Hand-over note, customer visit: mine-clearance service company

They clear farm tracks and verges under contract and build their own field machines. They want a tracked mine-detection robot: an arm sweeps a detector head close over the soil ahead of the tracks, marks finds with dye, and keeps the operator well back. They need 50 a year. Their own mechanics will repair it, so every joint must come apart with hand tools.

What they asked for:

- Search a lane 1.2 m wide, all of it at least 0.9 m ahead of the tracks, with the head about 30 mm up and parallel to the soil, also across a side slope.
- Search on slopes up to 10°.
- Tracked base at most 650 mm wide and 1 m long, for their trailer. Clear 60 mm stones.
- Mass 70 kg.
- No steel in the detector head, since the mines hold very little metal. The head picks up as much as 0.5 kg of mud.
- A camera view that measures the ground's shape from at least 0.8 m up. Whatever carries it comes down without tools for transport.
- 36 V supply, to suit their chargers; 1,500 W. A flat battery is changed in the field without tools.
- Water-based dye at 3 bar.
- Dust and rain to IP54.
- A stop button on the robot that follows ISO 13850. No single fault may defeat it.

Cost: they aim at 60,000 euros a robot in parts and labour, and don't want tooling that only thousands of pieces would pay for.

Shop: they turn, mill, weld, fold sheet and paint. Within a day's drive are foundries, forges, extruders, moulders of plastic and rubber, gear cutters, printing bureaus, composite winders and board makers.

## Design

**What the lane asks of the arm**

1. **The turret stands at the bow.** It is 345 mm ahead of the middle; the belts end 432 mm ahead. The links are 545 and 785 mm. With the head 30 mm up, the wrist hangs 293 mm below the shoulder and reaches √(1330² − 293²) = 1,297 mm; the head's centre lies 14 mm nearer. At the lane's edge, 600 mm out, the head is √(1283² − 600²) − 87 = 1,047 mm ahead of the belts. A turret in the middle would balance better, but gives only 702 mm. The battery goes far aft as counterweight.

2. **Five axes.** Turret, shoulder and elbow place the head; pitch and roll lay it parallel to the soil. Without roll, one edge lifts wherever the soil ahead tilts sideways against the soil under the tracks.

**Keeping metal from the coil**

3. **The wrist motor stays at the elbow.** At the head it would put a 320 g motor beside the coil. It lies across the forearm's root instead, 703 mm back, and moves the head through a crank and push rod. Crank and lever stand square to the rod in mid-range, so at either end they still make 39° with it. The peak of 12 N m then pushes 12 / (0.04 × sin 39°) = 477 N. A 10 × 1.5 titanium tube buckles at π² × 105,000 × 373 / 703² = 782 N.

4. **Head of PA12,** with titanium screws, brass inserts and a PEEK wrist pin. The forearm is a 50 × 2 tube of phenolic laminate.

**Torque, axis by axis**

Estimated masses: upper arm with elbow drive 9.7 kg, elbow cluster 4 kg, forearm 2 kg, muddy head 1.7 kg.

5. **Shoulder.** Stretched level it holds 9.81 × (9.7 × 0.30 + 4 × 0.55 + 2 × 0.95 + 1.7 × 1.33) = 91 N m. A size 20 strain-wave unit, rated 40 N m, fails; size 32 gives 137. At 160:1, the axis rating of 120 N m asks 0.75 N m, before losses, of a 1.25 N m motor. The brake holds 1.5 × 160 = 240 N m.

6. **Elbow.** 9.81 × (2 × 0.4 + 1.7 × 0.785) = 21 N m, against 40 N m from size 20 at 160:1. The peak of 92 N m stresses the forearm to at most 30 MPa through its pin holes, and up to about thrice that at their edges, which must be tested. It loads the front one of the roll bearings, 97 mm apart, with 92 / 0.785 × 0.844 / 0.097 = 1,020 N.

7. **Turret.** A 10° slope turns the arm with 91 × sin 10° = 16 N m, against 40 N m from size 20 at 100:1. The reducer's bearing also takes the 91 N m of tilt, and 180 at the shoulder's peak; the supplier must confirm both. The column's eight M5 screws see up to 4 × 180 / (8 × 0.104) = 865 N at the shoulder's peak of 180 N m.

8. **Wrist.** The head's weight asks about 1 N m in roll and pitch; the gearmotors give 5. Roll runs through a toothed belt that pulls 126 N at 3 N m and bears 270 N.

9. **One motor stack in three joints.** Motor, bearings, rotor shaft, encoder rings and driver board are alike in turret, shoulder and elbow. The reducers and the brake's strength differ, and the shoulder has its own housing, hub and cable tube. Three tailored drives might save some mass, but the cost aim and the spares shelf favour one. The joints are hollow: five leads and the dye tube, 4 mm each, climb through the turret's 17 mm bore. Board, cable tube and cap come out to the rear for service.

**Tracks and hull**

10. **Drive.** At 80 kg, a 10° slope with rolling drag of a tenth of the weight needs 214 N, or 13 N m a track. Turning on the spot with friction of 0.7 needs about 29 N m. A 400 W gearmotor with a 2:1 chain gives 25 N m steadily and 60 at peak; how long a turn may last must be worked out. A direct drive would need a gearbox twice as strong on the axle; the chain also lets the motor lie ahead of it. A jack screw tensions each belt through the idler.

11. **Hull.** Flat 6061 plates are screwed together, with 8 mm sides that carry axles and threads. A welded tub would warp under the axle bores. The lowest point, the bow skid, is 68 mm up.

12. **Battery.** The 750 Wh pack slides out aft behind a gasketed door with four thumb screws.

13. **Stop.** The safety relay feeds two separate lines: the contactor's coil, and the enable line to every driver. Either stops the robot alone.

**Seeing over the arm**

14. **A hoop, not a pole.** The stereo camera's lenses sit 933 mm up on a hoop of 32 mm tube. A central pole would stand where the arm lies when stowed. Two hand-pulled plungers release the hoop, which folds 70° aft onto a beam; the elbow then lies in a cradle.

**Making it, 50 a year**

- **Sand casting, A356:** upper arm and shoulder housing. A die would not pay. Each is shaped round one core, with stock on machined faces.
- **Extrusion, 6063:** one finned tube, cut to 72 mm, gives the turret column and both track-motor cans.
- **Laser-cut 6061, folded 5052:** hull, deck, doors, brackets. Edge threads are drilled and tapped afterwards.
- **Turning, 6061, 7075, stainless:** housings, hubs, axles, camera cases; each bearing seat opens toward an end.
- **Milling:** elbow carrier, belt case, pitch block, bow plate; inner corners are rounded for the cutter.
- **Moulding:** PA6-GF30 sprockets in an aluminium tool, with leaning walls and cored teeth; rubber belts over aramid plies.
- **Printing:** PA12 head and covers, ASA pump box; no tools.
- **Sawing:** push rod, forearm and hoop tubes; the hoop is then welded.
- **Bought:** motors, reducers, brakes, bearings, seals, chains, battery, computer, radio, camera modules, pump, plugs, screws.

**Assembly and service**

1. Fit axles, motors, chains, guards and wheels to the hull's sides; join the hull.
2. Put on the belts with the idlers back; tension to 400 N.
3. Fit electronics and harness, then deck and boxes.
4. Build the joints on the bench; set turret and shoulder on the hull while threading the leads.
5. Close the hatch; strap on the dye bottle.
6. Add upper arm, elbow, forearm, head, push rod and hoop. The head cable hangs in a loop under the upper arm, which pays out as the elbow straightens.
7. Slide in the battery and calibrate.

The hatch behind the turret opens the way to the fuse block and both fused boards.

**Check against the brief**

- Lane: met, 1.05 m ahead at its edges.
- Parallel on side slopes: met. Even with the forearm 44° below level, the roll axis's 35° tilts the head atan(tan 35° × cos 44°) = 27° sideways.
- Base: met, 575 mm wide over the idler studs and 864 mm long.
- Stones: met on firm ground, 68 mm; missed where the 13 mm cleats sink in fully, with 55 mm left. Drive and idler axles must sit at least 5 mm lower in the hull's sides, for 68 + 5 − 13 = 60 mm, and the idlers' lower gibs must be narrower, or they lose most of their seat. The middle axles' screws have no room to follow, so their wheels must be 10 mm larger in diameter instead. The motor cans' fins then need notches in the floor's edges, and the arm stands 5 mm higher, so its travel down to the ground must be worked out anew.
- Mass: missed. The estimate is about 80 kg. Upper arm, shoulder housing and turret plate must be thinned first, as far as their stresses and the foundry allow, since weight lost aft would tip the robot sooner. All three together weigh less than the 10 kg to be saved, so the buyer must be asked in any case: may it weigh more than 70 kg?
- Mud: met for torque at full reach, 91 of 120 N m at the shoulder.
- 10° slope: to be worked out, then tested. Downhill, with the arm outstretched, the plumb line from the centre of mass must meet the ground behind the belts' foremost contact, under the idlers. A pitch of only atan(30 / 1435) = 1.2° about the idlers puts the outstretched head's front edge on the ground, so the controller must limit speed to about 0.12 m/s there.
- No steel in the head: met. The nearest steel is a rod-guard screw 230 mm behind the wrist.
- View: met, 0.93 m; the hoop folds by hand.
- Battery change: met.
- 36 V: met. 1,500 W: to be tested; the motors' ratings add up to 1,440 W and the electronics to over 100 W, so the controller must share.
- Dye at 3 bar: to be tested at the nozzle.
- Operator well back: to be tested, by the radio's range.
- IP54 and ISO 13850: to be tested. The stop button still needs a yellow ground, and its circuit a fault-by-fault proof that no single one defeats it.
- Hand-tool repair: to be tested on the first joint. Each joint motor's bearing and those of the drive axles are bonded to both shaft and housing; a bond that a hand puller breaks must be chosen.
- Cost: not costed; quotes, also for the moulds, must come before release. The shared motor stack, the shared extrusion, sand casting and printing serve it.

Weak spots: in the arm only the folding elbow has a hard stop; the other ends of travel need theirs. The wrist has no brakes, and needs them unless its gears hold the head unpowered. At its 8 N m peak the roll belt pulls 335 N, above its working 270, so the driver must cut off at 6.4 N m.  Some screws clamp plastic without sleeves, which must be added. The battery touches its dock. Four screw holes break into the column's bore and are closed only by their screws, whose thread locker must seal them.

**Open points,** not yet in the model that follows:

- Lower drive and idler axles, narrower lower gibs, larger middle wheels, a notched floor, and the arm's travel above them: they hold up the release.
- Lighter arm and bow, and the buyer's answer on the mass that remains: they hold it up too.
- A yellow ground for the stop button, hard stops for the arm's other ends of travel, sleeves for screws that clamp plastic, the roll driver's cut-off at 6.4 N m, and wrist brakes unless the gears hold the head.

design.py (build123d, millimetres) builds the pieces and their assembly, and ends with product, the parts list, where each made piece names the folder of its shop programs. Its other words: bodies: what moves as one, the first standing still; joins: how the copies of a body hold; joints: a tree, each at 0 in the pose drawn; stops: copies that meet at the end of a range; loops: pins that close a linkage; couples: gears, screws, belts and cables; cables: drawn only; order: each copy with the way it comes from, and how far; show: about six seconds of the product at work; yearly: how many are made in a year; spec: the ratings, loads, sizes and flows of such a product; drives: what moves each axis; tools: tool points with their payload; tolerances: datums, sizes and fits that matter, by piece. Part 1 of 6:

FILE: design.py
"""Tracked mine-detection robot: a five-axis arm sweeps a detector head, a stereo camera on a hoop watches the ground."""

import math
from collections import defaultdict
from functools import cache

from build123d import *

# The bow points to -y and the robot's left is +x. In the arm's links x runs outward, y to the left and z up.

# ---- Axes and pose
TURRET_Y, SHOULDER_Z, UPPER_ARM, FOREARM = -345, 445, 545, 785
TURRET_ANGLE, UPPER_ANGLE, FORE_ANGLE = 97.5, 59.5, -43.5  # to the left; above level; above level

# ---- Tracks
TRACK_X, TRACK_W, WHEEL_Z, WHEEL_R, BELT_T, CLEAT_H = 210, 152, 140, 121, 6, 13
CLEATS, SPROCKET_TEETH = 25, 10
CLEAT_PITCH = 2 * math.pi * (WHEEL_R + BELT_T / 2) / SPROCKET_TEETH
WHEEL_Y = (CLEATS - SPROCKET_TEETH) * CLEAT_PITCH / 4
BELT_HOLE, BELT_HOLE_ROWS, LUG_Z, LUG_H = (22, 10), (-40, 0, 40), 62, 11
LUG_ROOT, LUG_TIP = 12, 8  # so narrow that the mould's fingers can lean 3 degrees between the two rows
PLY_W, PLY_T, PLY_Z, TOOTH_T = 66, 1.5, BELT_HOLE_ROWS[::2], 7
MID_Y, MID_D, MID_X, MID_HUB = -20, 150, 212, (10, 30)
MID_BEARING_Z, MID_SPIGOT, MID_FLANGE_T = (-6, MID_HUB[1] - 9), 40, 5
MID_Z = WHEEL_Z - WHEEL_R + MID_D / 2
IDLER_ROOT_R, MID_ROOT_R = 2.5, 1.5  # where the stub axles leave their flanges; the middle one's clears its screw heads
DISC_T, DISC_Z, DISC_WEB = 16, 44, 10
AXLE_FLANGE_X, AXLE_IN_X, AXLE_BEARING_X, CHAIN_X = 196, 76, (99, 160), 84
CHAIN_PITCH, PINION_TEETH, CHAIN_WHEEL_TEETH, CHAIN_LINKS, CHAIN_CENTRES = 9.525, 12, 24, 60, 199.2  # 06B
MOTOR_Y, MOTOR_SLIDE = WHEEL_Y - CHAIN_CENTRES, (-5, 1)  # the motor slides forward 2.5 per cent of the centres as the chain wears, and back to close a new one
CAN_Y, MOTOR_D, MOTOR_PCD, MOTOR_NOSE = MOTOR_Y + sum(MOTOR_SLIDE) / 2, 86, 74, 50  # the can stands over the middle of that travel
CHAIN_ROOM, CHAIN_GUARD_Z, CHAIN_GUARD_POSTS, CLIP_Y, CLIP_Z, CLIP_T, CLIP_STACK = (45, 27), (-12, 8.5), (-52, 241), (170, 260), 190, 1.2, 2.6
NIP = 0.5  # a shaft's step stands back this far, so that its nut or screw clamps the rings
FIN_D, FIN_ROOT, FIN_BORE, FINS, PORT_PCD, FIN_TUBE_L, CAN_LID_T = 122, 114, 107, 44, 104, 72, 2
PORT_D = 5.8  # the extruded screw channels: ISO 273 coarse for M5

# ---- Hull
HULL_X, SIDE_T, BOW_Y, STERN_Y = 125, 8, -400, 375
FLOOR_Z, FLOOR_T, HULL_TOP, DECK_T, END_T = 78, 3, 209, 2.5, 6
EDGE_X, DECK_Z, DECK_FRONT = HULL_X - SIDE_T / 2, HULL_TOP + DECK_T, -268
TURRET_PLATE_T, TURRET_PLATE_FRONT, RIB_H = 10, -420, 6
FLOOR_SCREW_Y, PLATE_SCREW_Y, END_SCREW_Z = (-370, -289, -200, -110, 20, 150, 250, 350), (-304, -280), (92, 160, 190)
HATCH_Y, HATCH_SCREW_X, HATCH_SCREW_Y, DECK_SCREW_Y, LEDGE = -116, (-40, 40), (-232, -152), (-106, 0, 345), (233, 30, 5)
GASKET_T, GASKET_GAP, DOOR_T, DOOR_X, DOOR_Z = 2, 1.4, 3, 75, (79, 193)  # the foam is squeezed by 30 per cent
HATCH_Z = DECK_Z + GASKET_GAP
BAR_Z, BAR_X, BAR_SECTION = 130, 100, (25, 10)
STRAP_X, STRAP_Z, SKID_X, SKID_Z = -19, (152, 186), (-70, 70), 92
TAKE_UP, SLACKEN, IDLER_FLANGE, IDLER_FLANGE_T = 10, 20, 90, 10  # the idler goes so far forward and back
TENSION_Y, JACK_L, GIB_L, GIB_H, GIB_SCREW = -WHEEL_Y + SLACKEN + IDLER_FLANGE / 2 + 12, 45, 76, 17, (29, 51)

# ---- In the hull and the deck boxes: middle x, y; length, width, height
BATTERY, CHOCK, FOAM = (0, 244, 124, 250, 96), (232, 12, 10), (50, 30, 3)  # the pack lies far aft, against the arm's weight
CHOCK_Y, BATTERY_Z, STRAP_W, DOCK = (160, 335, -98), FLOOR_Z + CHOCK[2], 30, (0, 99, 56, 40, 48)
TRACK_DRIVERS = [(x, 10, 96, 56, 28) for x in (56, -56)]
CONTACTOR, REGULATOR = (-75, -62, 40, 44, 52), (50, -62, 110, 50, 30)
FUSE_BLOCK, SAFETY_RELAY = (-57, -146, 100, 40, 34), (57, -142, 90, 36, 24)
CONVERTERS = [(x, -330, 30, 76, 22) for x in (70, -70)]
POWER_BOARD, POWER_BOARD_HOLES, STANDOFF_H = (-57, -214, 100, 80), (88, 68), 10
BUS_BOARD, BUS_BOARD_HOLES = (57, -209, 110, 90), (100, 80)
COMPUTER, SWITCH, RADIO = (-54, 195, 96, 150, 56), (64, 155, 76, 76, 24), (64, 245, 70, 64, 18)
NAVIGATOR, VALVE = (50, -40, 56, 56, 24), (-45, -40, 36, 56, 48)
DECK_HOLES, BOW_LEAD_Y = ((10, 116), (10, 150)), -288
DECK_GLANDS = {name: (28 * k - 42, 45) for k, name in enumerate(("valve", "pump", "dye", "navigator"))}
POWER_PLUGS = {"battery": (0, -30), "12 V": (-28, -4), "24 V": (28, -4), "deck": (-28, 12), "marking": (28, 12), "signals": (-28, 31), "relay": (-9, 31), "second contact": (6.5, 31), "coil": (18.5, 31), "enable": (30, 31)}
ARM_LEADS = ("turret", "shoulder", "elbow", "wrist", "detector")
BUS_PLUGS = {**{name: (20 * k - 40, -14) for k, name in enumerate(ARM_LEADS)}, "supply": (0, 30), "computer": (-36, -38), "tracks": (-22, -38), "enable": (-8, -38), "camera": (20, -38), "radar": (36, -38)}

# ---- Deck
BOX_X, BOX_Y, BOX_TOP, BOX_SLOPE, HOOD_T = 111, (100, 290), 408, 34, 1.5
RAIL, RAIL_DOWN_Y, RAIL_ACROSS_Y = (HULL_X - BOX_X, 188, 12), (106, 160, 282), (116, 230, 274)  # it ties a box side, and with it the hoop, to the hull's side
PUMP_BOX_X, PUMP_BOX_Y, PUMP_BOX_TOP, PUMP_BOX_WALL = 104, (-100, 92), 396, 2.5
CRADLE_X, CRADLE_Y, CRADLE_W, CRADLE_H, CRADLE_T = -51, 200, 118, 78, 24
BOTTLE_AT, BOTTLE, BOTTLE_CAP, HOLDER_L, HOLDER_H = (-70, -192, 266), (110, 140, 78), (-18, 10), 66, 28
TRAY_X, TRAY_L, TRAY_T, PUMP_AT = -62, 116, 2, (-68, 368)
BEAM_Z, BEAM, BEAM_L, POST_X, POST_H, POST_W = 320, 50, 420, -88, 92, 45

# ---- Mast and cameras
MAST_X, MAST_Y, MAST_TUBE, MAST_WALL, PIVOT_Z, FOOT_H = 194, 233, 32, 2, 345, 70
KNEE_Z, TOP_X, TOP_Z, PIVOT_D, PIVOT_PCD = 887, 140, 968, 84, 68
MAST_FOLD, JOURNAL_D, BUSH_D, BUSH_L, BUSH_PRESS, LOCK_X, LOCK_D, LOCK_STROKE = 70, 55, 60, 20, 0.15, 133, 8, 7
BUSH_BORE = JOURNAL_D + BUSH_PRESS + 0.1  # as sold: the press closes it to E10
LOCK_SEAT, LOCK_SPOT_D, LOCK_SPOT_DEPTH, LOCK_RING_L = 37, 20, 1, 4  # each plunger is tightened on a distance ring that stands on a spot face
STEREO_Y, STEREO_Z, STEREO_TILT, STEREO_DEPTH, STEREO_BACK_T, BASELINE = 200, 946, 15, 40, 2, 210
STEREO_SCREWS, STEREO_LEAD, BRACKET_T, BRACKET_W, BRACKET_LOW, LAMP_X = (116, 44), (30, -12), 3, 140, 897, 38
CAMERA_D, CAMERA_SCREWS, CAMERA_RISE = 58, (-28, -50), 50
BOW_CAMERA, MAST_CAMERA, AERIAL_X, AERIAL_Z = (-98, -404), (212, 838), 161, (626, 910)
MAST_LEAD_D, MAST_LEAD_GAP = 5, 6  # the two cameras' cables lie side by side behind the left leg

# ---- Joints
REDUCERS = {  # hollow strain-wave units: the flange seats on z = 0, the output looks up
    20: dict(od=95, flange=8, pcd=84, screw=3, body=74, depth=25.5, out_z=19, long=51.5, bore=21, shaft=26, out_d=62, out_pcd=46, outs=8, out_screw=4, in_d=34, in_pcd=27.5, in_screw=3),
    32: dict(od=147, flange=11, pcd=132, screw=5, body=115, depth=32.5, out_z=25, long=65.5, bore=36, shaft=44, out_d=97, out_pcd=72, outs=12, out_screw=5, in_d=54, in_pcd=45, in_screw=4)}
ADAPTER_L = 16
DROP = {20: 31.5, 32: 39.5 + ADAPTER_L}  # from the reducer's seat to the rotor shaft
STATOR_Z, BEARING_Z, BRAKE_Z, BRAKE_L, BOARD_Z = -26, -43, -47, 18, -73  # from the rotor shaft's seat
SENSOR_H, SENSOR_GAP, SENSOR_R = 0.9, 0.4, {"OUT": 13.5, "ROTOR": 21.1}  # the encoder chips lie under the board and face their rings
RING_Z = BOARD_Z + SENSOR_H + SENSOR_GAP
RING_T, BRAKE_HUB_Z, BRAKE_FLATS, SHAFT_END = 4, (BRAKE_Z - 1, BRAKE_Z - 14), 38, BRAKE_Z - 14.2
CAP_THREAD, TUBE_THREAD = (36, 1, 9), (20, 0.75, 16)  # diameter, pitch and length
HOUSING_D, BRAKE_PCD, BOARD_PCD, LEAD_R, TUBE_D, TUBE_BORE = 82, 59, 75, 30.5, 20, 17
TUBE_JOURNAL, TUBE_LIP, OUT_RING_BORE = TUBE_D - 0.04, 2, 19
PLUG_WAY_R, PLUG_WAY, DOWEL_R = 32.5, (18, 10.4), (FIN_D + FIN_BORE) / 4
JOINT_PLUGS = {"supply": (-27, -1), "CAN": (-33, 10), "motor": (22, -18), "brake": (19, 22), "Hall": (30, 11)}
RING_D, RING_H, RING_SEAT, FLANGE_T, HUB_D, HUB_Z, HUB_WEB = 124, 30, 16, 12, 60, 37, 7
BASE_Z, BASE_PCD, TURRET_SEAT = HULL_TOP + TURRET_PLATE_T, 120, 269
NECK_Z = TURRET_SEAT + FLANGE_T + FIN_TUBE_L - SHOULDER_Z
SHOULDER_SEAT, SHOULDER_RING_D, SHOULDER_FLANGE_T, SHOULDER_HUB_Z, RETAINER_PCD = -82, 164, 8, 35, 157
DRUM_D, DRUM_BORE, DRUM_END, DRUM_CAP_H, DRUM_CAP_PCD, CAP_SKIRT = 112, 92, 104, 26, 102, 34
RADIATOR_X, RADIATOR_SLOTS, RADIATOR_PITCH, RADIATOR_Z = 63, 9, 8.5, -40
SERVICE_X, SERVICE_Y, SERVICE_HALF, SERVICE_WINDOW = -60, (8, 98), 29, (64, 44, 24)
SPOT_D, SPOT_X = 6.5, -49.3  # spot faces under that cover, on which the drill starts square
ELBOW_SEAT, ROOT_Y, ARM_FACE, ARM_INNER, ARM_HALF, ARM_END_R, ARM_WALL = -82, SHOULDER_SEAT - SHOULDER_HUB_Z, -185, -119, 33, 52, 5
ARM_WAIST, ROOT_PCD, ROOT_SCREW_Y, ARM_BORE = (135, 440), 115, -139, 90
LID_H, CAP_H, CAP_ENDS, CAP_ROUND, COVER_WALL = 11, (36, 40), (92, 430), (20, 27), 4
COVER_BOSS, COVER_RECESS, COVER_PLAY, LID_SEAT, CAP_SEAT, CAP_SCREW_R = 9, 6, 2.6, 5, 12, 48.5  # the lid's slots take up 0.3 per cent of its length
MODULE_X, MODULE, MODULE_Y, MODULE_Z, MODULE_PAD_X, ARM_LUG_X = 256, (240, 76, 84), -113, -5, (180, 332), (155, 197, 239)
STOW_SCREWS, STOW_ANGLE, PAD_T, PAD_FLANK = [(x, y) for x, ys in ((228, (-172, -158, -144)), (322, (-168, -148))) for y in ys], 27, 14, (20, 10)  # the angle between the links when folded

# ---- Elbow cluster, forearm and head
CARRIER_X, CARRIER_Y, CARRIER_HALF, ROLL_MOTOR_Z, CARRIER_TOP, CARRIER_NECK = (-62, 42), (-45, 36), 36, 105, 146, -22
WINDOW_D, WINDOW_Y, CASE_X, DRIVER_BOX_X, DRIVER_BOX = 58, -28, -92, -112, (-74, 36, -36, 82)
PULLEY_TEETH, PULLEY_X, PULLEY_L, BELT_PITCH, BELT_W = 30, -74, 20, 5, 15  # the belt's working pull of 270 N gives 6.4 N m
TENSIONER_Y, TENSIONER_D, TENSIONER_THROW, BELT_BACK, BELT_LAND = 15, 24, 2, 1.17, 0.57  # it takes up a 370 mm belt, 1.8 mm of its length either way
ROLL_NUT_H, ROLL_BORE, CARRIER_NOSE = 9.6, 15, (33, 60)
CASE_SCREWS, DRIVER_LID_SCREWS = [(2, -31), (-26, 139), (30, 139)], [(-68, 16), (-68, 76), (31, 20), (31, 76)]
WRIST_MOTOR_D, WRIST_MOTOR_L, WRIST_MOTOR_PCD = 44, 64, 35
BLOCK_X, BLOCK_Y, BLOCK_HALF, CRANK_X, SOCKET_X, SOCKET_END = (50, 126), (-40, 36), 31, 82, 110, 160
CRANK_R, CRANK_Y, ROD_Y, ROD_D, ROD_END_L, ROD_PIN_L, PITCH_RANGE = 40, 38, 56, 10, 48, 16, (-42, 60)
CRANK_ANGLE = 90 - sum(PITCH_RANGE) / 2  # crank and lever stand square to the rod in the middle of the range
ROD_WALL, HORN_INSERT_D, HORN_INSERT_L = 1.5, 8.2, 12.7
TUBE_END, FOREARM_D, FOREARM_WALL = 745, 50, 2
SOCKET_SCREW_X, TONGUE_SCREW_X = (134, 151), TUBE_END - 20
GUARD_X, CLAMP_X, TIE_X, ELBOW_CAMERA, CAMERA_ARM_RISE = (168, 578), (240, 555), (186, 377), (28, -92), 20
HEAD_LOOP = (275, 76)  # of the head cable: where it turns back along the upper arm, and its width
HEAD_X, HEAD_TOP, HEAD_RIM, HEAD_FACE, HEAD_D, HEAD_FLATS = -14, -30, -94, -122, 216, 152
YOKE_HALF, YOKE_SCREWS, REST_SCREW_X, ROLLER_AT = 31, [(x, s * y) for x, y in ((-49, 22), (36, 14)) for s in (-1, 1)], (-40, -6), (-182, -54)
NOZZLE_X, HEAD_PLUG, ANTENNA_Z, ANTENNA_HOLES = 138, (34, -47), -108, 96
COIL_D, COIL_WIRE, COIL_TURNS = 190, 0.5, 18
ANTENNA_PLUGS = {"head cable": (-32, 0), "search coil": (40, 0), "send": (0, 33), "hear": (0, -33)}
BOW_TIE, BOW_TIE_Y, ABSORBER_T, ABSORBER_FRAME_T, ABSORBER_Z = (80, 26), 43, 20, 10, ANTENNA_Z + 3.6
SCREEN_T, HYBRID_THREAD = 0.6, 18

PITCHES = {3: 0.5, 4: 0.7, 5: 0.8, 6: 1, 8: 1.25, 10: 1.5, 12: 1.75}
CLEAR = {3: 3.4, 4: 4.5, 5: 5.5, 6: 6.6, 8: 9}
UP, DOWN = (Align.CENTER, Align.CENTER, Align.MIN), (Align.CENTER, Align.CENTER, Align.MAX)
PX, NX, PY, NY, PZ, NZ = (1, 0, 0), (-1, 0, 0), (0, 1, 0), (0, -1, 0), (0, 0, 1), (0, 0, -1)
FLIP = Rot(180, 0, 0)


# ================================================================ Drawing aids

def sin(degrees):
    return math.sin(math.radians(degrees))


def cos(degrees):
    return math.cos(math.radians(degrees))


def at(point, z=PZ, x=None):
    """A place whose z points the given way."""
    return Location(Plane(origin=point, z_dir=z, x_dir=x or (PY if abs(z[0]) > 0.9 else PX if z[0] == 0 else None)))


def circle(pcd, count, z=0, start=0, down=False):
    """Places on a bolt circle; down: seen from below."""
    return [Rot(0, 0, start + 360 * k / count) * Pos(pcd / 2, 0, z) * (FLIP if down else Pos()) for k in range(count)]


def grid(dx, dy, z=0, down=False):
    return [Pos(a * dx / 2, b * dy / 2, z) * (FLIP if down else Pos()) for a in (-1, 1) for b in (-1, 1)]


def on(frame, places, lift=0):
    """The places, carried by a frame and lifted along their own z."""
    return [frame * p * Pos(0, 0, lift) for p in places]


def holes(d, depth, places):
    with Locations(*places):
        Cylinder(d / 2, depth, align=DOWN, mode=Mode.SUBTRACT)


def slots(d, travel, depth, places):
    """Holes that are drawn out along the x of each place, by the travel in all."""
    extrude([place * oblong((-(d + travel) / 2, (d + travel) / 2), (-d / 2, d / 2), d / 2) for place in places], -depth, mode=Mode.SUBTRACT)


def seat(d, depth, place):
    """A bore with a lead-in."""
    turn([(0, 0), (d + 1, 0), (d, -0.5), (d, -depth), (0, -depth)], place, Mode.SUBTRACT)


def posts(d, height, places):
    with Locations(*places):
        Cylinder(d / 2, height, align=UP)


def block(xs, ys, zs, mode=Mode.ADD):
    with Locations((sum(xs) / 2, sum(ys) / 2, sum(zs) / 2)):
        Box(abs(xs[1] - xs[0]), abs(ys[1] - ys[0]), abs(zs[1] - zs[0]), mode=mode)


def outline(points, plane=Plane.XY):
    """A sketch through corners (u, v); a third number rounds the corner, or chamfers it if negative."""
    edges, ends = [], []
    for k, p in enumerate(points):
        here, before, after = (Vector(*q[:2]) for q in (p, points[k - 1], points[(k + 1) % len(points)]))
        size, a, b = (p[2] if len(p) > 2 else 0), (before - here).normalized(), (after - here).normalized()
        half = a.get_angle(b) / 2
        leg = size * cos(half) / sin(half) if size > 0 else -size
        ends.append((here + a * leg, here + b * leg))
        if size > 0:
            edges.append(Edge.make_three_point_arc(ends[-1][0], here + (a + b).normalized() * (size / sin(half) - size), ends[-1][1]))
        elif size < 0:
            edges.append(Edge.make_line(*ends[-1]))
    edges += [Edge.make_line(p[1], q[0]) for p, q in zip(ends, ends[1:] + ends[:1]) if (p[1] - q[0]).length > 1e-6]
    face = Face(Wire(edges))
    return Location(plane) * (face if face.normal_at().Z > 0 else -face)


def oblong(us, vs, radius=0, plane=Plane.XY):
    return outline([(us[0], vs[0], radius), (us[1], vs[0], radius), (us[1], vs[1], radius), (us[0], vs[1], radius)], plane)


def mirrored(points):
    """A whole outline from its right half."""
    return points + [(-p[0], *p[1:]) for p in reversed(points)]


def turn(profile, place=Pos(), mode=Mode.ADD):
    """Revolves a profile of (diameter, z) about the z of a place."""
    revolve(place * outline([(p[0] / 2, *p[1:]) for p in profile], Plane.XZ), Axis(place.position, Plane(place).z_dir), mode=mode)


def sleeve(bore, d, z0, z1):
    return [(bore, z0), (d, z0), (d, z1), (bore, z1)]


def threaded_end(d, z, length, groove=3.15):
    """The profile of a stud on a shoulder at z, with its thread relief."""
    root, relief = round(d - 1.5 * PITCHES[d], 1), z + math.copysign(groove, length)
    return [(root, z), (root, relief), (d, relief), (d, z + length, -1.2), (0, z + length)]


def bent(path, thickness, radius, plane=Plane.XY):
    """The section of a bent strip that lies to the left of a path."""
    points = [Vector(*p) for p in path]
    lefts = [(b - a).normalized().rotate(Axis.Z, 90) for a, b in zip(points, points[1:])]
    near, far = [], []
    for k, p in enumerate(points):
        a, b = lefts[max(k - 1, 0)], lefts[min(k, len(lefts) - 1)]
        q, side = p + (a + b) * (thickness / (1 + a.dot(b))), a.cross(b).Z
        near.append((p.X, p.Y, 0 if abs(side) < 1e-6 else radius + thickness * (side > 0)))
        far.append((q.X, q.Y, 0 if abs(side) < 1e-6 else radius + thickness * (side < 0)))
    return outline(near + far[::-1], plane)


def side_plane(y):
    """A plane across a link at y, with u = x and v = z; it faces -y."""
    return Plane.XZ.offset(-y)


def rim_edges(part, axis, end):
    return part.faces().sort_by(axis)[end].outer_wire().edges()


# ================================================================ Standard parts

BEARINGS = {"6004": (20, 42, 12), "6002": (15, 32, 9), "6805": (25, 37, 7), "6808": (40, 52, 7), "6704": (20, 27, 4)}
SEAT_6004, SEAT_6805, SEAT_6808, SEAT_6704, SEAT_6002 = 42.02, 37.02, 52.02, 27.02, 32.02  # outer rings are bonded into metal
TIGHT, SLIP = -0.02, 0.02  # reamed holes for dowels
PIN_SEAT, PIN_SLOT = 6, (1, 6.5)  # how deep a reducer's dowels sit in it; the travel and depth of their slots in the hub
CAP_HEADS = {3: (5.5, 2.5), 4: (7, 3), 5: (8.5, 4), 6: (10, 5), 8: (13, 6)}
BUTTON_HEADS = {3: (5.7, 1.65, 2), 4: (7.6, 2.2, 2.5), 5: (9.5, 2.75, 3)}
FLANGE_HEADS = {6: (10, 6.6, 14.2, 1.1)}  # DIN 6921: across flats, height, the flange and its edge


@cache
def make_cap_screw(d, length):
    head, key = CAP_HEADS[d]
    with BuildPart() as screw:
        turn([(0, -length), (d, -length, -0.12 * d), (d, 0), (head, 0), (head, d, -0.08 * d), (0, d)])
        with BuildSketch(Plane.XY.offset(d)):
            RegularPolygon(key / 2, 6, major_radius=False)
        extrude(amount=-0.55 * d, mode=Mode.SUBTRACT)
    return screw.part


@cache
def make_button_screw(d, length):
    head, high, key = BUTTON_HEADS[d]
    with BuildPart() as screw:
        turn([(0, -length), (d, -length, -0.12 * d), (d, 0), (head, 0), (head, 0.15 * high), (0.8 * head, 0.65 * high), (0.45 * head, high), (0, high)])
        with BuildSketch(Plane.XY.offset(high)):
            RegularPolygon(key / 2, 6, major_radius=False)
        extrude(amount=-0.6 * high, mode=Mode.SUBTRACT)
    return screw.part


def make_flange_bolt(d, length):
    flats, high, flange, edge = FLANGE_HEADS[d]
    with BuildPart() as bolt:
        with BuildSketch():
            RegularPolygon(flats / 2, 6, major_radius=False)
        extrude(amount=high)
        turn([(0, -length), (d, -length, -0.12 * d), (d, 0), (flange, 0), (flange, edge), (0.9 * flats, 2 * edge), (0, 2 * edge)])
    return bolt.part


@cache
def make_tapping_screw(d, length):
    with BuildPart() as screw:
        turn([(0, -length), (0.2 * d, -length), (d, 0.8 * d - length), (d, 0), (1.9 * d, 0), (1.9 * d, 0.45 * d), (1.25 * d, 0.83 * d), (0, 0.83 * d)])
        for us, vs in ((0.45, 0.1), (0.1, 0.45)):  # cross recess
            block((-us * d, us * d), (-vs * d, vs * d), (0.4 * d, d), Mode.SUBTRACT)
    return screw.part


def make_set_screw(d, length):
    with BuildPart() as screw:
        turn([(0, -length), (d, -length, -0.12 * d), (d, 0), (0, 0)])
        with BuildSketch():
            RegularPolygon(d / 4, 6, major_radius=False)
        extrude(amount=-d / 2, mode=Mode.SUBTRACT)
    return screw.part


def make_shoulder_screw(d, length, thread, thread_length):
    with BuildPart() as screw:
        turn([(0, -length - thread_length), (thread, -length - thread_length, -0.6), (thread, -length), (d, -length), (d, 0), (d + 6, 0), (d + 6, 0.6 * d, -0.5), (0, 0.6 * d)])
        with BuildSketch(Plane.XY.offset(0.6 * d)):
            RegularPolygon(d / 4, 6, major_radius=False)
        extrude(amount=-0.4 * d, mode=Mode.SUBTRACT)
    return screw.part


def make_nut(d, flats, height, collar=0):
    with BuildPart() as nut:
        with BuildSketch():
            RegularPolygon(flats / 2, 6, major_radius=False)
        extrude(amount=height)
        rise = min(0.08 * flats, 0.3 * height)
        turn([(0, 0), (flats, 0), (1.2 * flats, rise), (1.2 * flats, height - rise), (flats, height), (0, height)], mode=Mode.INTERSECT)
        if collar:
            turn([(0, height), (0.94 * flats, height), (0.8 * flats, height + collar), (0, height + collar)])
        Hole(d / 2)
    return nut.part


def make_thumb_screw(d, length):
    with BuildPart() as screw:
        turn([(0, -length), (d, -length, -0.12 * d), (d, 0), (2 * d, 0), (2 * d, 1.5 * d), (4 * d, 1.5 * d, -0.4), (4 * d, 2.4 * d, -0.4), (0, 2.4 * d)])
    return screw.part


def make_ring_screw(d, length):
    """A thumb screw with a pull ring, which lies folded down."""
    with BuildPart() as screw:
        turn([(0, -length), (d, -length, -0.12 * d), (d, 0), (7, 0), (7, 10), (12, 10, -0.5), (12, 17, 2), (0, 17)])
        with Locations((13, 0, 13)):
            Torus(11, 0.8)
    return screw.part


def make_countersunk_screw(d, length):
    with BuildPart() as screw:
        turn([(0, -length), (d, -length, -0.12 * d), (d, -0.62 * d), (2.24 * d, 0), (0, 0)])
        with BuildSketch():
            RegularPolygon(d / 3, 6, major_radius=False)
        extrude(amount=-0.44 * d, mode=Mode.SUBTRACT)
    return screw.part


def make_dowel(d, length):
    with BuildPart() as pin:
        turn([(0, 0), (d, 0, -0.1 * d), (d, length, -0.1 * d), (0, length)])
    return pin.part


def make_ring(bore, d, height):
    """A washer, spacer, magnet ring or window."""
    with BuildPart() as ring:
        turn(sleeve(bore, d, 0, height))
    return ring.part


def make_bearing_ring(name, outer):
    bore, d, width = BEARINGS[name]
    split = bore + 0.318 * (d - bore)
    with BuildPart() as ring:
        turn([(split + 0.6, 0), (d, 0, -0.3), (d, width, -0.3), (split + 0.6, width)] if outer else sleeve(bore, split, 0, width))
    return ring.part


def make_lip_seal(shaft, d, width):
    """Its closed side lies on z = 0, toward the dirt."""
    with BuildPart() as seal:
        turn([(shaft + 2, 0), (d, 0), (d, width), (d - 3, width), (d - 3, 2), (shaft + 6, 2), (shaft + 6, 0.8 * width), (shaft, 0.8 * width), (shaft, 0.6 * width), (shaft + 2, 0.4 * width)])
    return seal.part


def make_key(width, length):
    with BuildPart() as key:
        with BuildSketch():
            SlotOverall(length, width)
        extrude(amount=width)
        chamfer(rim_edges(key, Axis.Z, 0) + rim_edges(key, Axis.Z, -1), width / 20)
    return key.part


def fitted_key(width, length, x, z):
    """The DIN 6885 key that a gearmotor's shaft comes with; x is its top."""
    add(at((x - width, 0, z), PX, PZ) * make_key(width, length))


def make_standoff():
    with BuildPart() as standoff:
        with BuildSketch():
            RegularPolygon(2.75, 6, major_radius=False)
        extrude(amount=STANDOFF_H)
        Hole(1.5)
    return standoff.part


def make_socket(d, length):
    """A sealed panel socket with its plug; its thread points to -z."""
    with BuildPart() as socket:
        turn([(0, -7), (12, -7), (12, 0), (d, 0), (d, 3), (d - 3, 3), (d - 3, 6), (d, 6, -0.5), (d, 0.55 * length, -0.5), (d - 4, 0.55 * length), (d - 6, length), (0, length)])
    return socket.part


def make_angled_socket(d, rise, length, thread=12):
    """The same with a plug whose lead leaves toward +x."""
    with BuildPart() as socket:
        turn([(0, -7), (thread, -7), (thread, 0), (d, 0), (d, 3), (d - 3, 3), (d - 3, 6), (d, 6, -0.5), (d, rise + d / 2, 4), (0, rise + d / 2)])
        turn([(0, 0), (d - 4, 0), (d - 4, 0.6 * length), (d - 7, length), (0, length)], at((0, 0, rise), PX))
    return socket.part


def make_grommet(d, bore, panel):
    """The panel lies under z = 0."""
    with BuildPart() as grommet:
        turn([(bore, -panel - 2), (d + 5, -panel - 2, 0.8), (d + 5, -panel), (d, -panel), (d, 0), (d + 5, 0), (d + 5, 2, 0.8), (bore, 2)])
    return grommet.part


def unit_feet(unit, z=0):
    """The two tapped holes under a bought box."""
    x, y, length, width, _ = unit
    dx, dy = (length / 2 - 8, 0) if length > width else (0, width / 2 - 8)
    return [Pos(x + s * dx, y + s * dy, z) * FLIP for s in (-1, 1)]


def make_boxed_unit(unit, fins=0):
    """A bought electronic unit in its case."""
    _, _, length, width, height = unit
    with BuildPart() as case:
        extrude(oblong((-length / 2, length / 2), (-width / 2, width / 2), 4), height)
        for k in range(fins):
            x = (k - (fins - 1) / 2) * (length - 16) / fins
            block((x - 2, x + 2), (-width, width), (height - 5, height), Mode.SUBTRACT)
        block((-12, 12), (width / 2, width / 2 + 10), (height / 2 - 4, height / 2 + 4))  # its socket and plug
        holes(4, 8, unit_feet((0, 0, length, width, height)))
    return case.part


# ================================================================ Tracks; z of each piece runs outward along its axle

def belt_places(count, offset):
    """Places on the belt's inner face, y outward, counted from the middle of the upper run."""
    mid, places = WHEEL_R + BELT_T / 2, []
    half = CLEATS * CLEAT_PITCH / 2
    for k in range(count):
        lower, s = divmod((k + offset) * 2 * half / count + WHEEL_Y, half)
        along, angle = min(s, 2 * WHEEL_Y) - WHEEL_Y, math.degrees(max(s - 2 * WHEEL_Y, 0) / mid)
        places.append(Rot(0, 0, 180 * lower) * Pos(along, 0) * Rot(0, 0, -angle) * Pos(0, WHEEL_R))
    return places


OUTER_LUGS, INNER_LUGS = belt_places(2 * CLEATS, 0.5), belt_places(2 * CLEATS, 0)  # staggered, so that they leave the mould


def cleat(width, height, zs):
    return extrude(outline(mirrored([(width / 2, 3), (width / 2, BELT_T), (width / 2 - 3, BELT_T + height)]), Plane.XY.offset(zs[0])), zs[1] - zs[0], mode=Mode.PRIVATE)


def belt_windows(rows):
    window = oblong((-BELT_HOLE[0] / 2, BELT_HOLE[0] / 2), (-BELT_HOLE[1] / 2, BELT_HOLE[1] / 2), 4, side_plane(BELT_T + 1))
    extrude([place * Pos(0, 0, z) * window for place in belt_places(CLEATS, 0.5) for z in rows], BELT_T + 3, mode=Mode.SUBTRACT)


def ply_band():
    with BuildSketch(mode=Mode.PRIVATE) as band:
        SlotCenterToCenter(2 * WHEEL_Y, 2 * WHEEL_R + BELT_T + PLY_T)
        SlotCenterToCenter(2 * WHEEL_Y, 2 * WHEEL_R + BELT_T - PLY_T, mode=Mode.SUBTRACT)
    return band.sketch


@cache
def make_track_ply():
    """Two bands of aramid fabric on the pitch line, one on each side of the teeth, carry the pull: with 200 kN of stiffness, 480 N stretch a pitch by 0.2."""
    with BuildPart() as ply:
        extrude(ply_band(), PLY_W / 2, both=True)
        belt_windows([0])
    return ply.part


@cache
def make_track_belt():
    edge = TRACK_W / 2
    with BuildPart() as belt:
        with BuildSketch():
            SlotCenterToCenter(2 * WHEEL_Y, 2 * (WHEEL_R + BELT_T))
            SlotCenterToCenter(2 * WHEEL_Y, 2 * WHEEL_R, mode=Mode.SUBTRACT)
        extrude(amount=edge, both=True)
        bar = cleat(13, 5, (-edge, edge))
        pair, wide = (bar.fuse(*[cleat(28, CLEAT_H, zs) for zs in spans]) for spans in (((0, 34), (42, edge)), ((8, 68),)))
        add([place * (wide if k % 2 else pair) for k, place in enumerate(belt_places(CLEATS, 0))])
        lug = outline(mirrored([(LUG_TIP / 2, -LUG_H), (LUG_ROOT / 2, 0), (LUG_ROOT / 2, 2)]))
        for z, places in ((LUG_Z, OUTER_LUGS), (-edge, INNER_LUGS)):
            extrude([Pos(0, 0, z) * place * lug for place in places], edge - LUG_Z)
        belt_windows(BELT_HOLE_ROWS)
        for z in PLY_Z:
            extrude(Pos(0, 0, z) * ply_band(), PLY_W / 2, both=True, mode=Mode.SUBTRACT)
    return belt.part


WHEEL_BOLTS = circle(44, 5, AXLE_FLANGE_X)
SPROCKET_WEB, SPROCKET_NOSE, SPROCKET_HUB = 4, 68, 104
WEB_FILLET, VANE_FILLET = 0.8, 0.7  # a quarter of the wall, as at the root of a rib; more would leave lumps that sink


def make_sprocket():
    """Moulded; it parts at z = 0, and its walls lean from there."""
    seat, rim, mouth = AXLE_FLANGE_X - TRACK_X, 2 * WHEEL_R, SPROCKET_NOSE + 3
    with BuildPart() as sprocket:
        turn([(24.4, seat), (SPROCKET_HUB - 1, seat, 5), (SPROCKET_HUB, -1.5, WEB_FILLET), (rim - 7, -1.5, WEB_FILLET), (rim - 6.4, -14), (rim - 0.4, -14, 1), (rim, 0), (rim - 0.4, 14, 1), (rim - 6.4, 14),
              (rim - 7, 1.5, WEB_FILLET), (SPROCKET_HUB, 1.5, WEB_FILLET), (SPROCKET_HUB - 1.4, mouth, 1), (97.8, mouth), (96.2, seat + SPROCKET_WEB, 1.5), (24.4, seat + SPROCKET_WEB)])
        tooth = outline([(WHEEL_R - 3, -8), (WHEEL_R + 1, -8), (WHEEL_R + 8, -4, 2), (WHEEL_R + 8, 4, 2), (WHEEL_R + 1, 8), (WHEEL_R - 3, 8)])
        extrude([place * tooth for place in circle(0, SPROCKET_TEETH)], TOOTH_T / 2, both=True, taper=1)
        for place in circle(2 * WHEEL_R + 7, SPROCKET_TEETH):  # the teeth are cored
            turn([(0, -TOOTH_T / 2), (4.2, -TOOTH_T / 2), (4, 0), (4.2, TOOTH_T / 2), (0, TOOTH_T / 2)], place, Mode.SUBTRACT)
        holes(18, 3, circle(178, 2 * SPROCKET_TEETH, 1.5))
        holes(CLEAR[6], SPROCKET_WEB, on(Pos(0, 0, -TRACK_X), WHEEL_BOLTS, SPROCKET_WEB))
        side = outline([(50, -9), (92, -54), (WHEEL_R - 2.4, -54, 3), (WHEEL_R - 1.6, 0), (WHEEL_R - 2.4, 58, 3), (92, 62), (50, 46)], side_plane(0))  # the vanes fall toward the hub, which stands free of them
        section = outline(mirrored([(0.9, -62), (1.5, 0), (0.9, 62)]), Plane.YZ)
        fin = extrude(side, 2, both=True, mode=Mode.PRIVATE) & extrude(section, WHEEL_R, mode=Mode.PRIVATE)
        add([Rot(0, 0, 9 + 18 * k) * fin for k in range(2 * SPROCKET_TEETH)])
        fillet([e for e in sprocket.edges().filter_by(GeomType.LINE).filter_by_position(Axis.Z, -1.6, 1.6) if e.length > 50], VANE_FILLET)  # along the web, and on up the hub and the rim
    return sprocket.part


def make_sprocket_core():
    with BuildPart() as core:
        turn(sleeve(24.4, 64, 0, 3))
        holes(CLEAR[6], 3, on(Pos(0, 0, 3 - AXLE_FLANGE_X), WHEEL_BOLTS))
    return core.part


HUB_CAP = [*threaded_end(12, 0, -20, 4.15)[::-1], (96, 0, -0.5), (96, 5.5, 2), (80, 5.5), (80, 7, -0.5), (0, 7)]


def make_hub_cap():
    with BuildPart() as cap:
        turn(HUB_CAP)
        holes(5, 4, circle(60, 2, 7))  # for a pin spanner
    return cap.part


AXLE_NOSE_X, KEY_X, KEY_L = TRACK_X + SPROCKET_NOSE, AXLE_IN_X + 12, 20
DRIVE_AXLE = [(0, AXLE_IN_X + NIP), (19.97, AXLE_IN_X + NIP, -1), (19.97, AXLE_BEARING_X[1] + 12), (25, AXLE_BEARING_X[1] + 12, -0.5), (25, AXLE_FLANGE_X - 9), (60, AXLE_FLANGE_X - 9, -0.5), (60, AXLE_FLANGE_X, -0.5),
              (24, AXLE_FLANGE_X), (24, AXLE_NOSE_X, -1), (0, AXLE_NOSE_X)]


def make_drive_axle():
    with BuildPart() as axle:
        turn(DRIVE_AXLE)
        holes(6, 9, WHEEL_BOLTS)
        holes(12, 24, [Pos(0, 0, AXLE_NOSE_X)])
        holes(8, 20, [Pos(0, 0, AXLE_IN_X + NIP) * FLIP])
        with BuildSketch(Plane.YZ.offset(6.5)):  # DIN 6885 keyway
            with Locations((0, KEY_X)):
                SlotOverall(KEY_L, 6, rotation=90)
        extrude(amount=5, mode=Mode.SUBTRACT)
    return axle.part


def spacer(length):
    near, far = length / 2 - 2.5, length / 2 + 2.5
    return [(21, 0, -0.3), (25, 0, -0.3), (25, near), (35.4, near, -0.5), (35.4, far, -0.5), (25, far), (25, length, -0.3), (21, length, -0.3)]


def make_spacer(length):
    """It lies between the inner rings of two bearings; its collar centres it in the bore until the axle is in."""
    with BuildPart() as tube:
        turn(spacer(length))
    return tube.part


AXLE_SPACER_L = AXLE_BEARING_X[1] - AXLE_BEARING_X[0] - 12
AXLE_HOUSING = [(SEAT_6004, AXLE_BEARING_X[0], -0.5), (52, AXLE_BEARING_X[0], -1), (52, HULL_X), (80, HULL_X, -0.5), (80, HULL_X + 8, -1), (52, HULL_X + 8), (52, 181, -1), (SEAT_6004, 181, -0.8), (SEAT_6004, AXLE_BEARING_X[1]),
                (36, AXLE_BEARING_X[1]), (36, AXLE_BEARING_X[0] + 12), (SEAT_6004, AXLE_BEARING_X[0] + 12)]
HOUSING_SCREWS = circle(67, 4, HULL_X + 8, 45)


def make_axle_housing():
    with BuildPart() as housing:
        turn(AXLE_HOUSING)
        holes(CLEAR[5], 8, HOUSING_SCREWS)
    return housing.part


DISC_SCREWS = circle(66, 5, DISC_WEB, 90)


def make_idler_disc():
    with BuildPart() as disc:
        turn([(56.2, 0), (2 * WHEEL_R, 0), (2 * WHEEL_R, DISC_T, -2), (2 * WHEEL_R - 20, DISC_T), (2 * WHEEL_R - 20, 6), (84, 6), (84, DISC_WEB), (56.2, DISC_WEB)])
        holes(58, DISC_T, circle(152, 5, DISC_T, 54))
        holes(4, 6, circle(190, 5, 6, 90))
        holes(CLEAR[5], DISC_WEB, DISC_SCREWS)
    return disc.part


IDLER_HALF = DISC_Z + 14
IDLER_SPACER_L = 2 * (IDLER_HALF - 12)
IDLER_HUB = [(SEAT_6004, -IDLER_HALF, -0.5), (56, -IDLER_HALF, -1), (56, -DISC_Z), (78, -DISC_Z, -0.5), (78, -DISC_Z + 10), (44, -DISC_Z + 10), (44, DISC_Z - 10), (78, DISC_Z - 10), (78, DISC_Z, -0.5), (56, DISC_Z),
             (56, IDLER_HALF, -1), (SEAT_6004, IDLER_HALF, -0.5), (SEAT_6004, IDLER_HALF - 12), (36, IDLER_HALF - 12), (36, 12 - IDLER_HALF), (SEAT_6004, 12 - IDLER_HALF)]
DISC_SEATS = [Pos(0, 0, DISC_Z), Rot(0, 180, 0) * Pos(0, 0, DISC_Z)]


def make_idler_hub():
    with BuildPart() as hub:
        turn(IDLER_HUB)
        for seat in DISC_SEATS:
            holes(5, 10, on(seat, DISC_SCREWS, -DISC_WEB))
    return hub.part


IDLER_AXLE = [(0, HULL_X), (IDLER_FLANGE, HULL_X, -0.5), (IDLER_FLANGE, HULL_X + IDLER_FLANGE_T, -0.5), (26, HULL_X + IDLER_FLANGE_T, IDLER_ROOT_R), (26, TRACK_X - IDLER_HALF), (19.98, TRACK_X - IDLER_HALF),
              (19.98, TRACK_X + IDLER_HALF - NIP, -0.5), *threaded_end(12, TRACK_X + IDLER_HALF - NIP, 20)]


def make_idler_axle():
    with BuildPart() as axle:
        turn(IDLER_AXLE)
    return axle.part


GIB_Y, GIBS = -WHEEL_Y + (SLACKEN - TAKE_UP) / 2, [Rot(0, 0, angle) * Pos(0, 0, HULL_X) for angle in (0, 180)]
GIB_SCREWS = [Pos(s * GIB_SCREW[0], GIB_SCREW[1], GIB_H) for s in (-1, 1)]


def make_idler_gib():
    """Two of them guide the idler axle's flange and clamp it to the hull; a key reaches their screws through the idler's holes."""
    guide = IDLER_FLANGE / 2 + 0.1
    with BuildPart() as gib:
        section = [(guide - 10, IDLER_FLANGE_T), (guide, IDLER_FLANGE_T), (guide, 0.5), (56.5, 0.5), (56.5, 0), (60, 0), (60, GIB_H), (guide - 10, GIB_H)]  # it stands on its heel only
        extrude(outline(section, Plane.YZ), GIB_L / 2, both=True)
        holes(CLEAR[6], GIB_H, GIB_SCREWS)
    return gib.part


TENSION_SCREWS = [Pos(0, y, 14) for y in (-13, 13)]


def make_tension_block():
    with BuildPart() as lug:
        extrude(oblong((-8, 8), (-20, 20), 3), 14)
        holes(CLEAR[5], 14, TENSION_SCREWS)
        holes(6, 16, [at((8, 0, 6), PX)])
    return lug.part


MIDDLE_WHEEL = [(MID_SPIGOT + 0.05, MID_HUB[0], -0.5), (MID_D - 18, MID_HUB[0]), (MID_D - 14, 0), (MID_D, 0, 4), (MID_D, 36, 4), (MID_D - 22, 36), (MID_D - 30, MID_HUB[1]), (MID_SPIGOT + 0.05, MID_HUB[1], -0.5)]
MIDDLE_HUB = [(SEAT_6002, MID_BEARING_Z[0], -0.5), (38, MID_BEARING_Z[0], -0.5), (38, MID_HUB[0] - MID_FLANGE_T), (62, MID_HUB[0] - MID_FLANGE_T, -0.5), (62, MID_HUB[0], -0.5), (MID_SPIGOT, MID_HUB[0]), (MID_SPIGOT, MID_HUB[1], -0.5),
              (SEAT_6002, MID_HUB[1], -0.5), (SEAT_6002, MID_BEARING_Z[1]), (29, MID_BEARING_Z[1]), (29, MID_BEARING_Z[0] + 9), (SEAT_6002, MID_BEARING_Z[0] + 9)]

MIDDLE_HUB_SCREWS, MIDDLE_SPACER_L = circle(52, 3, MID_HUB[0], 30, down=True), MID_BEARING_Z[1] - MID_BEARING_Z[0] - 9


def make_middle_hub():
    """The bearings sit in metal, since acetal lets go of them in the sun; its flange is screwed to the wheel."""
    with BuildPart() as hub:
        turn(MIDDLE_HUB)
        holes(CLEAR[5], MID_FLANGE_T, on(Pos(), MIDDLE_HUB_SCREWS, MID_FLANGE_T))
    return hub.part


def make_middle_wheel():
    with BuildPart() as wheel:
        turn(MIDDLE_WHEEL)
        holes(36, 17, circle(88, 6, MID_HUB[0], down=True))  # pockets on the hull's side
        holes(5, 14, MIDDLE_HUB_SCREWS)
    return wheel.part


MIDDLE_AXLE = [(0, HULL_X), (44, HULL_X, -0.5), (44, HULL_X + 8, -1), (20, HULL_X + 8, MID_ROOT_R), (20, MID_X + MID_BEARING_Z[0]), (14.98, MID_X + MID_BEARING_Z[0]), (14.98, MID_X + MID_HUB[1] - NIP, -0.5),
               *threaded_end(10, MID_X + MID_HUB[1] - NIP, 18)]
MIDDLE_SCREWS = circle(32, 3, HULL_X + 8, 90)


def make_middle_axle():
    with BuildPart() as axle:
        turn(MIDDLE_AXLE)
        holes(CLEAR[5], 8, MIDDLE_SCREWS)
    return axle.part


PORTS = circle(PORT_PCD, 8, 0, 22.5)
CAN_PORTS = PORTS[::2]
WIDE_FINS, REAR_FINS = ([s * k * 360 / FINS for s in (-1, 1)] for k in (10, 20))  # they take the screws of the column's plates


@cache
def make_fin_tube():
    """One extrusion gives the turret's column and the cans of the track motors."""
    with BuildPart() as tube:
        with BuildSketch():
            Circle(FIN_ROOT / 2)
            with PolarLocations(FIN_D / 2 - 3, FINS):
                RectangleRounded(6, 4, 1)
            with Locations(*[Rot(0, 0, angle) * Pos(FIN_D / 2 - 3, 0) for angle in WIDE_FINS + REAR_FINS]):
                RectangleRounded(6, 7.5, 1)
            Circle(FIN_BORE / 2, mode=Mode.SUBTRACT)
            with Locations(*PORTS):
                with Locations((-0.7, 0)):
                    Circle(5.2)
                Circle(PORT_D / 2, mode=Mode.SUBTRACT)
        extrude(amount=FIN_TUBE_L)
    return tube.part


def make_can_lid():
    with BuildPart() as lid:
        Cylinder(FIN_D / 2 - 1, CAN_LID_T, align=UP)
        holes(CLEAR[5], CAN_LID_T, on(Pos(), CAN_PORTS, CAN_LID_T))
    return lid.part


GEARMOTOR_SCREWS, GEARMOTOR_LEAD = circle(MOTOR_PCD, 4, HULL_X, 45, down=True), (0, 39)


def make_track_gearmotor():
    with BuildPart() as case:
        turn([(14.6, 93), (MOTOR_NOSE, 93, -1), (MOTOR_NOSE, HULL_X), (MOTOR_D, HULL_X, -1), (MOTOR_D, HULL_X + 48, -1), (76, HULL_X + 48), (76, HULL_X + 68, -2), (0, HULL_X + 68), (0, 112), (14.6, 112)])
        holes(6, 12, GEARMOTOR_SCREWS)
    return case.part


def make_track_gearmotor_shaft():
    with BuildPart() as shaft:
        turn([(0, 68), (14, 68, -0.5), (14, 111.7), (0, 111.7)])
        fitted_key(5, 20, 9, 79.5)
    return shaft.part


def pitch_radius(teeth):
    return CHAIN_PITCH / 2 / sin(180 / teeth)


PINION_SCREW = at((0, 14, -10), PY)


def make_chain_sprocket(teeth, bore, zs):
    """Its teeth are centred on z = 0; the hub spans zs."""
    r = pitch_radius(teeth)
    with BuildPart() as wheel:
        with BuildSketch():
            Circle(r + 1.6)
            with PolarLocations(r, teeth):
                Circle(3.3, mode=Mode.SUBTRACT)
        extrude(amount=2.65, both=True)
        turn(sleeve(0, min(bore + 14, 2 * r - 10), *zs))
        Hole(bore / 2)
        width, top = {14: (5, 9.3), 20: (6, 12.8)}[bore]  # DIN 6885 keyway
        block((0, top), (-width / 2, width / 2), zs, Mode.SUBTRACT)
        if teeth == PINION_TEETH:
            holes(5, 8, [PINION_SCREW])
    return wheel.part


@cache
def make_chain():
    """Round the chain wheel at the origin and the pinion at +x."""
    r1, r2 = pitch_radius(CHAIN_WHEEL_TEETH), pitch_radius(PINION_TEETH)
    a = math.degrees(math.asin((r1 - r2) / CHAIN_CENTRES))
    run, wrap, pins = CHAIN_CENTRES * cos(a) / CHAIN_PITCH, PINION_TEETH * (0.5 - a / 180), []
    for s in range(CHAIN_LINKS):
        if s < run:
            pins.append(Vector(r1 * sin(a), r1 * cos(a)) + Vector(cos(a), -sin(a)) * s * CHAIN_PITCH)
        elif s < run + wrap:
            pins.append(Vector(CHAIN_CENTRES, 0) + Vector(0, r2).rotate(Axis.Z, -a - (s - run) * 360 / PINION_TEETH))
        elif s < 2 * run + wrap:
            pins.append(Vector(CHAIN_CENTRES + r2 * sin(a), -r2 * cos(a)) - Vector(cos(a), sin(a)) * (s - run - wrap) * CHAIN_PITCH)
        else:
            pins.append(Vector(0, -r1).rotate(Axis.Z, a - (s - 2 * run - wrap) * 360 / CHAIN_WHEEL_TEETH))
    links = [Location((p + q) / 2, (0, 0, math.degrees(math.atan2(q.Y - p.Y, q.X - p.X)))) for p, q in zip(pins, pins[1:] + pins[:1])]
    with BuildPart() as chain:
        for z in (2.9, -5.4):
            with BuildSketch(Plane.XY.offset(z)):
                with Locations(*links):
                    Rectangle(CHAIN_PITCH + 2, 8.2)
            extrude(amount=2.5)
        posts(6.35, 13, [Pos(p.X, p.Y, -6.5) for p in pins])
    return chain.part


CHAIN_GUARD_FOOT = HULL_X - SIDE_T - CHAIN_X
CHAIN_GUARD_SCREWS = [Pos(x, 0, CHAIN_GUARD_FOOT) * FLIP for x in CHAIN_GUARD_POSTS]


def chain_room(wall, z):
    """The outline round the chain, with the pinion at the end of its travel."""
    (big, small), far = (r + wall for r in CHAIN_ROOM), CHAIN_CENTRES - MOTOR_SLIDE[0]
    a = math.degrees(math.asin((big - small) / far))
    edge = [(big * sin(a), big * cos(a)), (far + small * sin(a), small * cos(a))]
    with BuildSketch(mode=Mode.PRIVATE) as sketch:
        add(outline(edge + [(x, -y) for x, y in reversed(edge)]))
        Circle(big)
        with Locations((far, 0)):
            Circle(small)
    return Pos(0, 0, z) * sketch.sketch


def make_chain_guard():
    """It closes the chain in, so that no cable can touch it; two posts stand on the hull's side."""
    (low, high), (rear, front) = CHAIN_GUARD_Z, CHAIN_GUARD_POSTS
    with BuildPart() as guard:
        extrude(chain_room(2, low), high - low)
        block((rear, front), (-4, 4), (low, high))
        posts(12, CHAIN_GUARD_FOOT - low, [Pos(x, 0, low) for x in CHAIN_GUARD_POSTS])
        extrude(chain_room(0, low + 1.5), high - low - 1.5, mode=Mode.SUBTRACT)
        holes(34, 2, [Pos(0, 0, low + 2)])
        extrude(oblong((CHAIN_CENTRES - MOTOR_SLIDE[1] - 15, CHAIN_CENTRES - MOTOR_SLIDE[0] + 15), (-15, 15), 14, Plane.XY.offset(low)), 2, mode=Mode.SUBTRACT)
        holes(4.6, 9, on(Pos(), CHAIN_GUARD_SCREWS, 9))
        holes(8, 50, on(Pos(), CHAIN_GUARD_SCREWS, 59))
    return guard.part


def clip_centre(d):
    """The cable's axis, seen from the clip's screw."""
    return d / 2 + 8, 0, d / 2 + CLIP_T


def make_cable_clip(d):
    """A nylon P-clip, drawn closed; the cable runs along y above the origin."""
    r, b, upper = (d + CLIP_T) / 2, 1 + CLIP_T / 2, CLIP_STACK - CLIP_T / 2  # to the middle of the band: the loop, the upper leg's bend, the upper leg
    screw, _, z = clip_centre(d)
    fall, end = math.degrees(math.asin((z - upper - b) / (r + b))), screw + 5
    with BuildPart() as clip:
        with BuildLine(Plane.XZ) as path:
            Line((end, CLIP_T / 2), (0, CLIP_T / 2))
            CenterArc((0, z), r, -90, -270 - fall)
            CenterArc(((r + b) * cos(fall), upper + b), b, 180 - fall, 90 + fall)
            Line(((r + b) * cos(fall), upper), (end, upper))
        with BuildSketch(Plane((end, 0, CLIP_T / 2), PY, NX)):
            Rectangle(10, CLIP_T)
        sweep(path=path.line)
        holes(4.4, CLIP_STACK, [Pos(screw, 0, CLIP_STACK)])
        fillet(clip.edges().filter_by(Axis.Z).group_by(Axis.X)[-1], 4)
    return clip.part


def chain_phases():
    """How far chain wheel and pinion are turned so that the rollers lie in their gaps."""
    a = math.degrees(math.asin((pitch_radius(CHAIN_WHEEL_TEETH) - pitch_radius(PINION_TEETH)) / CHAIN_CENTRES))
    return 90 - a, 90 - a - (1 - CHAIN_CENTRES * cos(a) / CHAIN_PITCH % 1) * 360 / PINION_TEETH


# ================================================================ Hull

def axle_frame(side, y, z=WHEEL_Z):
    """z outward along an axle, y up."""
    return at((0, y, z), (side, 0, 0), (0, side, 0))


def edge_screws(ys, z, way):
    return [at((s * EDGE_X, y, z), way) for s in (-1, 1) for y in ys]


def chain_frame(side):
    return at((side * CHAIN_X, WHEEL_Y, WHEEL_Z), (side, 0, 0), NY)


def clip_screws(side):
    """z inward from the hull's side, x up."""
    return [at((side * (HULL_X - SIDE_T), y, CLIP_Z), (-side, 0, 0), PZ) for y in CLIP_Y]


LOWER_CLIP = Pos(0, 0, CLIP_STACK) * Rot(0, 0, 180)  # a second clip hangs down from the same screw


def end_screws(y, way):
    return [at((s * EDGE_X, y, z), way) for s in (-1, 1) for z in END_SCREW_Z]


FLOOR_END_SCREWS = [Pos(x, y, FLOOR_Z) * FLIP for y, xs in ((BOW_Y - END_T / 2, (-88, -30, 30, 88)), (STERN_Y + END_T / 2, (-82, 82))) for x in xs]


def make_hull_side():
    """Drawn as the left side; its two faces are alike, so it serves on the right too."""
    wheel, motor, slide, middle = axle_frame(1, WHEEL_Y), axle_frame(1, CAN_Y), axle_frame(1, GIB_Y), axle_frame(1, MID_Y, MID_Z)
    with BuildPart() as plate:
        block((HULL_X - SIDE_T, HULL_X), (BOW_Y, STERN_Y), (FLOOR_Z, HULL_TOP))
        holes(52.4, SIDE_T, [wheel * Pos(0, 0, HULL_X)])
        extrude(motor * oblong((-8, 8), (0, GEARMOTOR_LEAD[1] + 5), 4.5, Plane.XY.offset(HULL_X)), -SIDE_T, mode=Mode.SUBTRACT)  # way for the motor's lead
        holes(5, SIDE_T, on(wheel, HOUSING_SCREWS, -8) + on(middle, MIDDLE_SCREWS, -8) + on(motor, PORTS, HULL_X) + on(axle_frame(1, TENSION_Y), TENSION_SCREWS, HULL_X - 14))
        holes(6, SIDE_T, [p for gib in GIBS for p in on(slide * gib, GIB_SCREWS, -GIB_H)])
        holes(4, SIDE_T, on(chain_frame(1), CHAIN_GUARD_SCREWS) + clip_screws(1))
        with BuildSketch(Plane.YZ.offset(HULL_X)):
            for places, width in ((on(motor, GEARMOTOR_SCREWS), 7), ([motor], MOTOR_NOSE + 0.6)):
                with Locations(*[(p.position.Y, p.position.Z) for p in places]):
                    SlotCenterToCenter(MOTOR_SLIDE[1] - MOTOR_SLIDE[0], width)
        extrude(amount=-SIDE_T, mode=Mode.SUBTRACT)
        edges = edge_screws(FLOOR_SCREW_Y, FLOOR_Z, NZ) + edge_screws(HATCH_SCREW_Y + DECK_SCREW_Y + RAIL_DOWN_Y + PLATE_SCREW_Y, HULL_TOP, PZ) + end_screws(BOW_Y, NY) + end_screws(STERN_Y, PY)
        holes(4, 12, [p for p in edges if p.position.X > 0])
    return plate.part


CHOCKS = [Pos(0, y, FLOOR_Z) for y in CHOCK_Y]
CHOCK_SCREWS, STRAP_HOLES = [Pos(x, 0, 0) * FLIP for x in (-102, -35, 35, 102)], [Pos(s * (BATTERY[2] / 2 + 11), 0, CHOCK[2]) for s in (-1, 1)]
CHOCK_FEET = [p for chock in CHOCKS for p in on(chock, CHOCK_SCREWS, FLOOR_T)]
BOARD_FEET = on(Pos(*POWER_BOARD[:2], FLOOR_Z), grid(*POWER_BOARD_HOLES)) + on(Pos(*BUS_BOARD[:2], FLOOR_Z), grid(*BUS_BOARD_HOLES))
FLOOR_UNITS = [*[("Track driver", unit) for unit in TRACK_DRIVERS], ("Contactor", CONTACTOR), ("Shunt regulator", REGULATOR), ("Fuse block", FUSE_BLOCK), ("Safety relay", SAFETY_RELAY),
               ("Converter 24 V", CONVERTERS[0]), ("Converter 12 V", CONVERTERS[1]), ("Battery dock", DOCK)]


DRAIN = Pos(0, -290, FLOOR_Z - FLOOR_T) * FLIP


def make_drain():
    with BuildPart() as drain:
        turn([(4, -7), (12, -7), (12, 0), (17, 0), (17, 4, -1), (4, 4)])
    return drain.part


def make_hull_floor():
    with BuildPart() as floor:
        block((-HULL_X, HULL_X), (BOW_Y - END_T, STERN_Y + END_T), (FLOOR_Z - FLOOR_T, FLOOR_Z))
        holes(CLEAR[4], FLOOR_T, edge_screws(FLOOR_SCREW_Y, FLOOR_Z, PZ) + CHOCK_FEET + [p for _, unit in FLOOR_UNITS for p in unit_feet(unit, FLOOR_Z - FLOOR_T)])
        holes(CLEAR[3], FLOOR_T, BOARD_FEET + on(Pos(), FLOOR_END_SCREWS, FLOOR_T))
        holes(12.2, FLOOR_T, [DRAIN])
    return floor.part


CHARGE_SOCKET, MAIN_SWITCH = at((93, STERN_Y + END_T, 185), PY), at((-93, STERN_Y, 185), PY)
STERN = side_plane(STERN_Y + END_T)
DOORWAY = (-BATTERY[2] / 2 - 1.5, BATTERY[2] / 2 + 1.5), (BATTERY_Z - 1, BATTERY_Z + BATTERY[4] + 1)
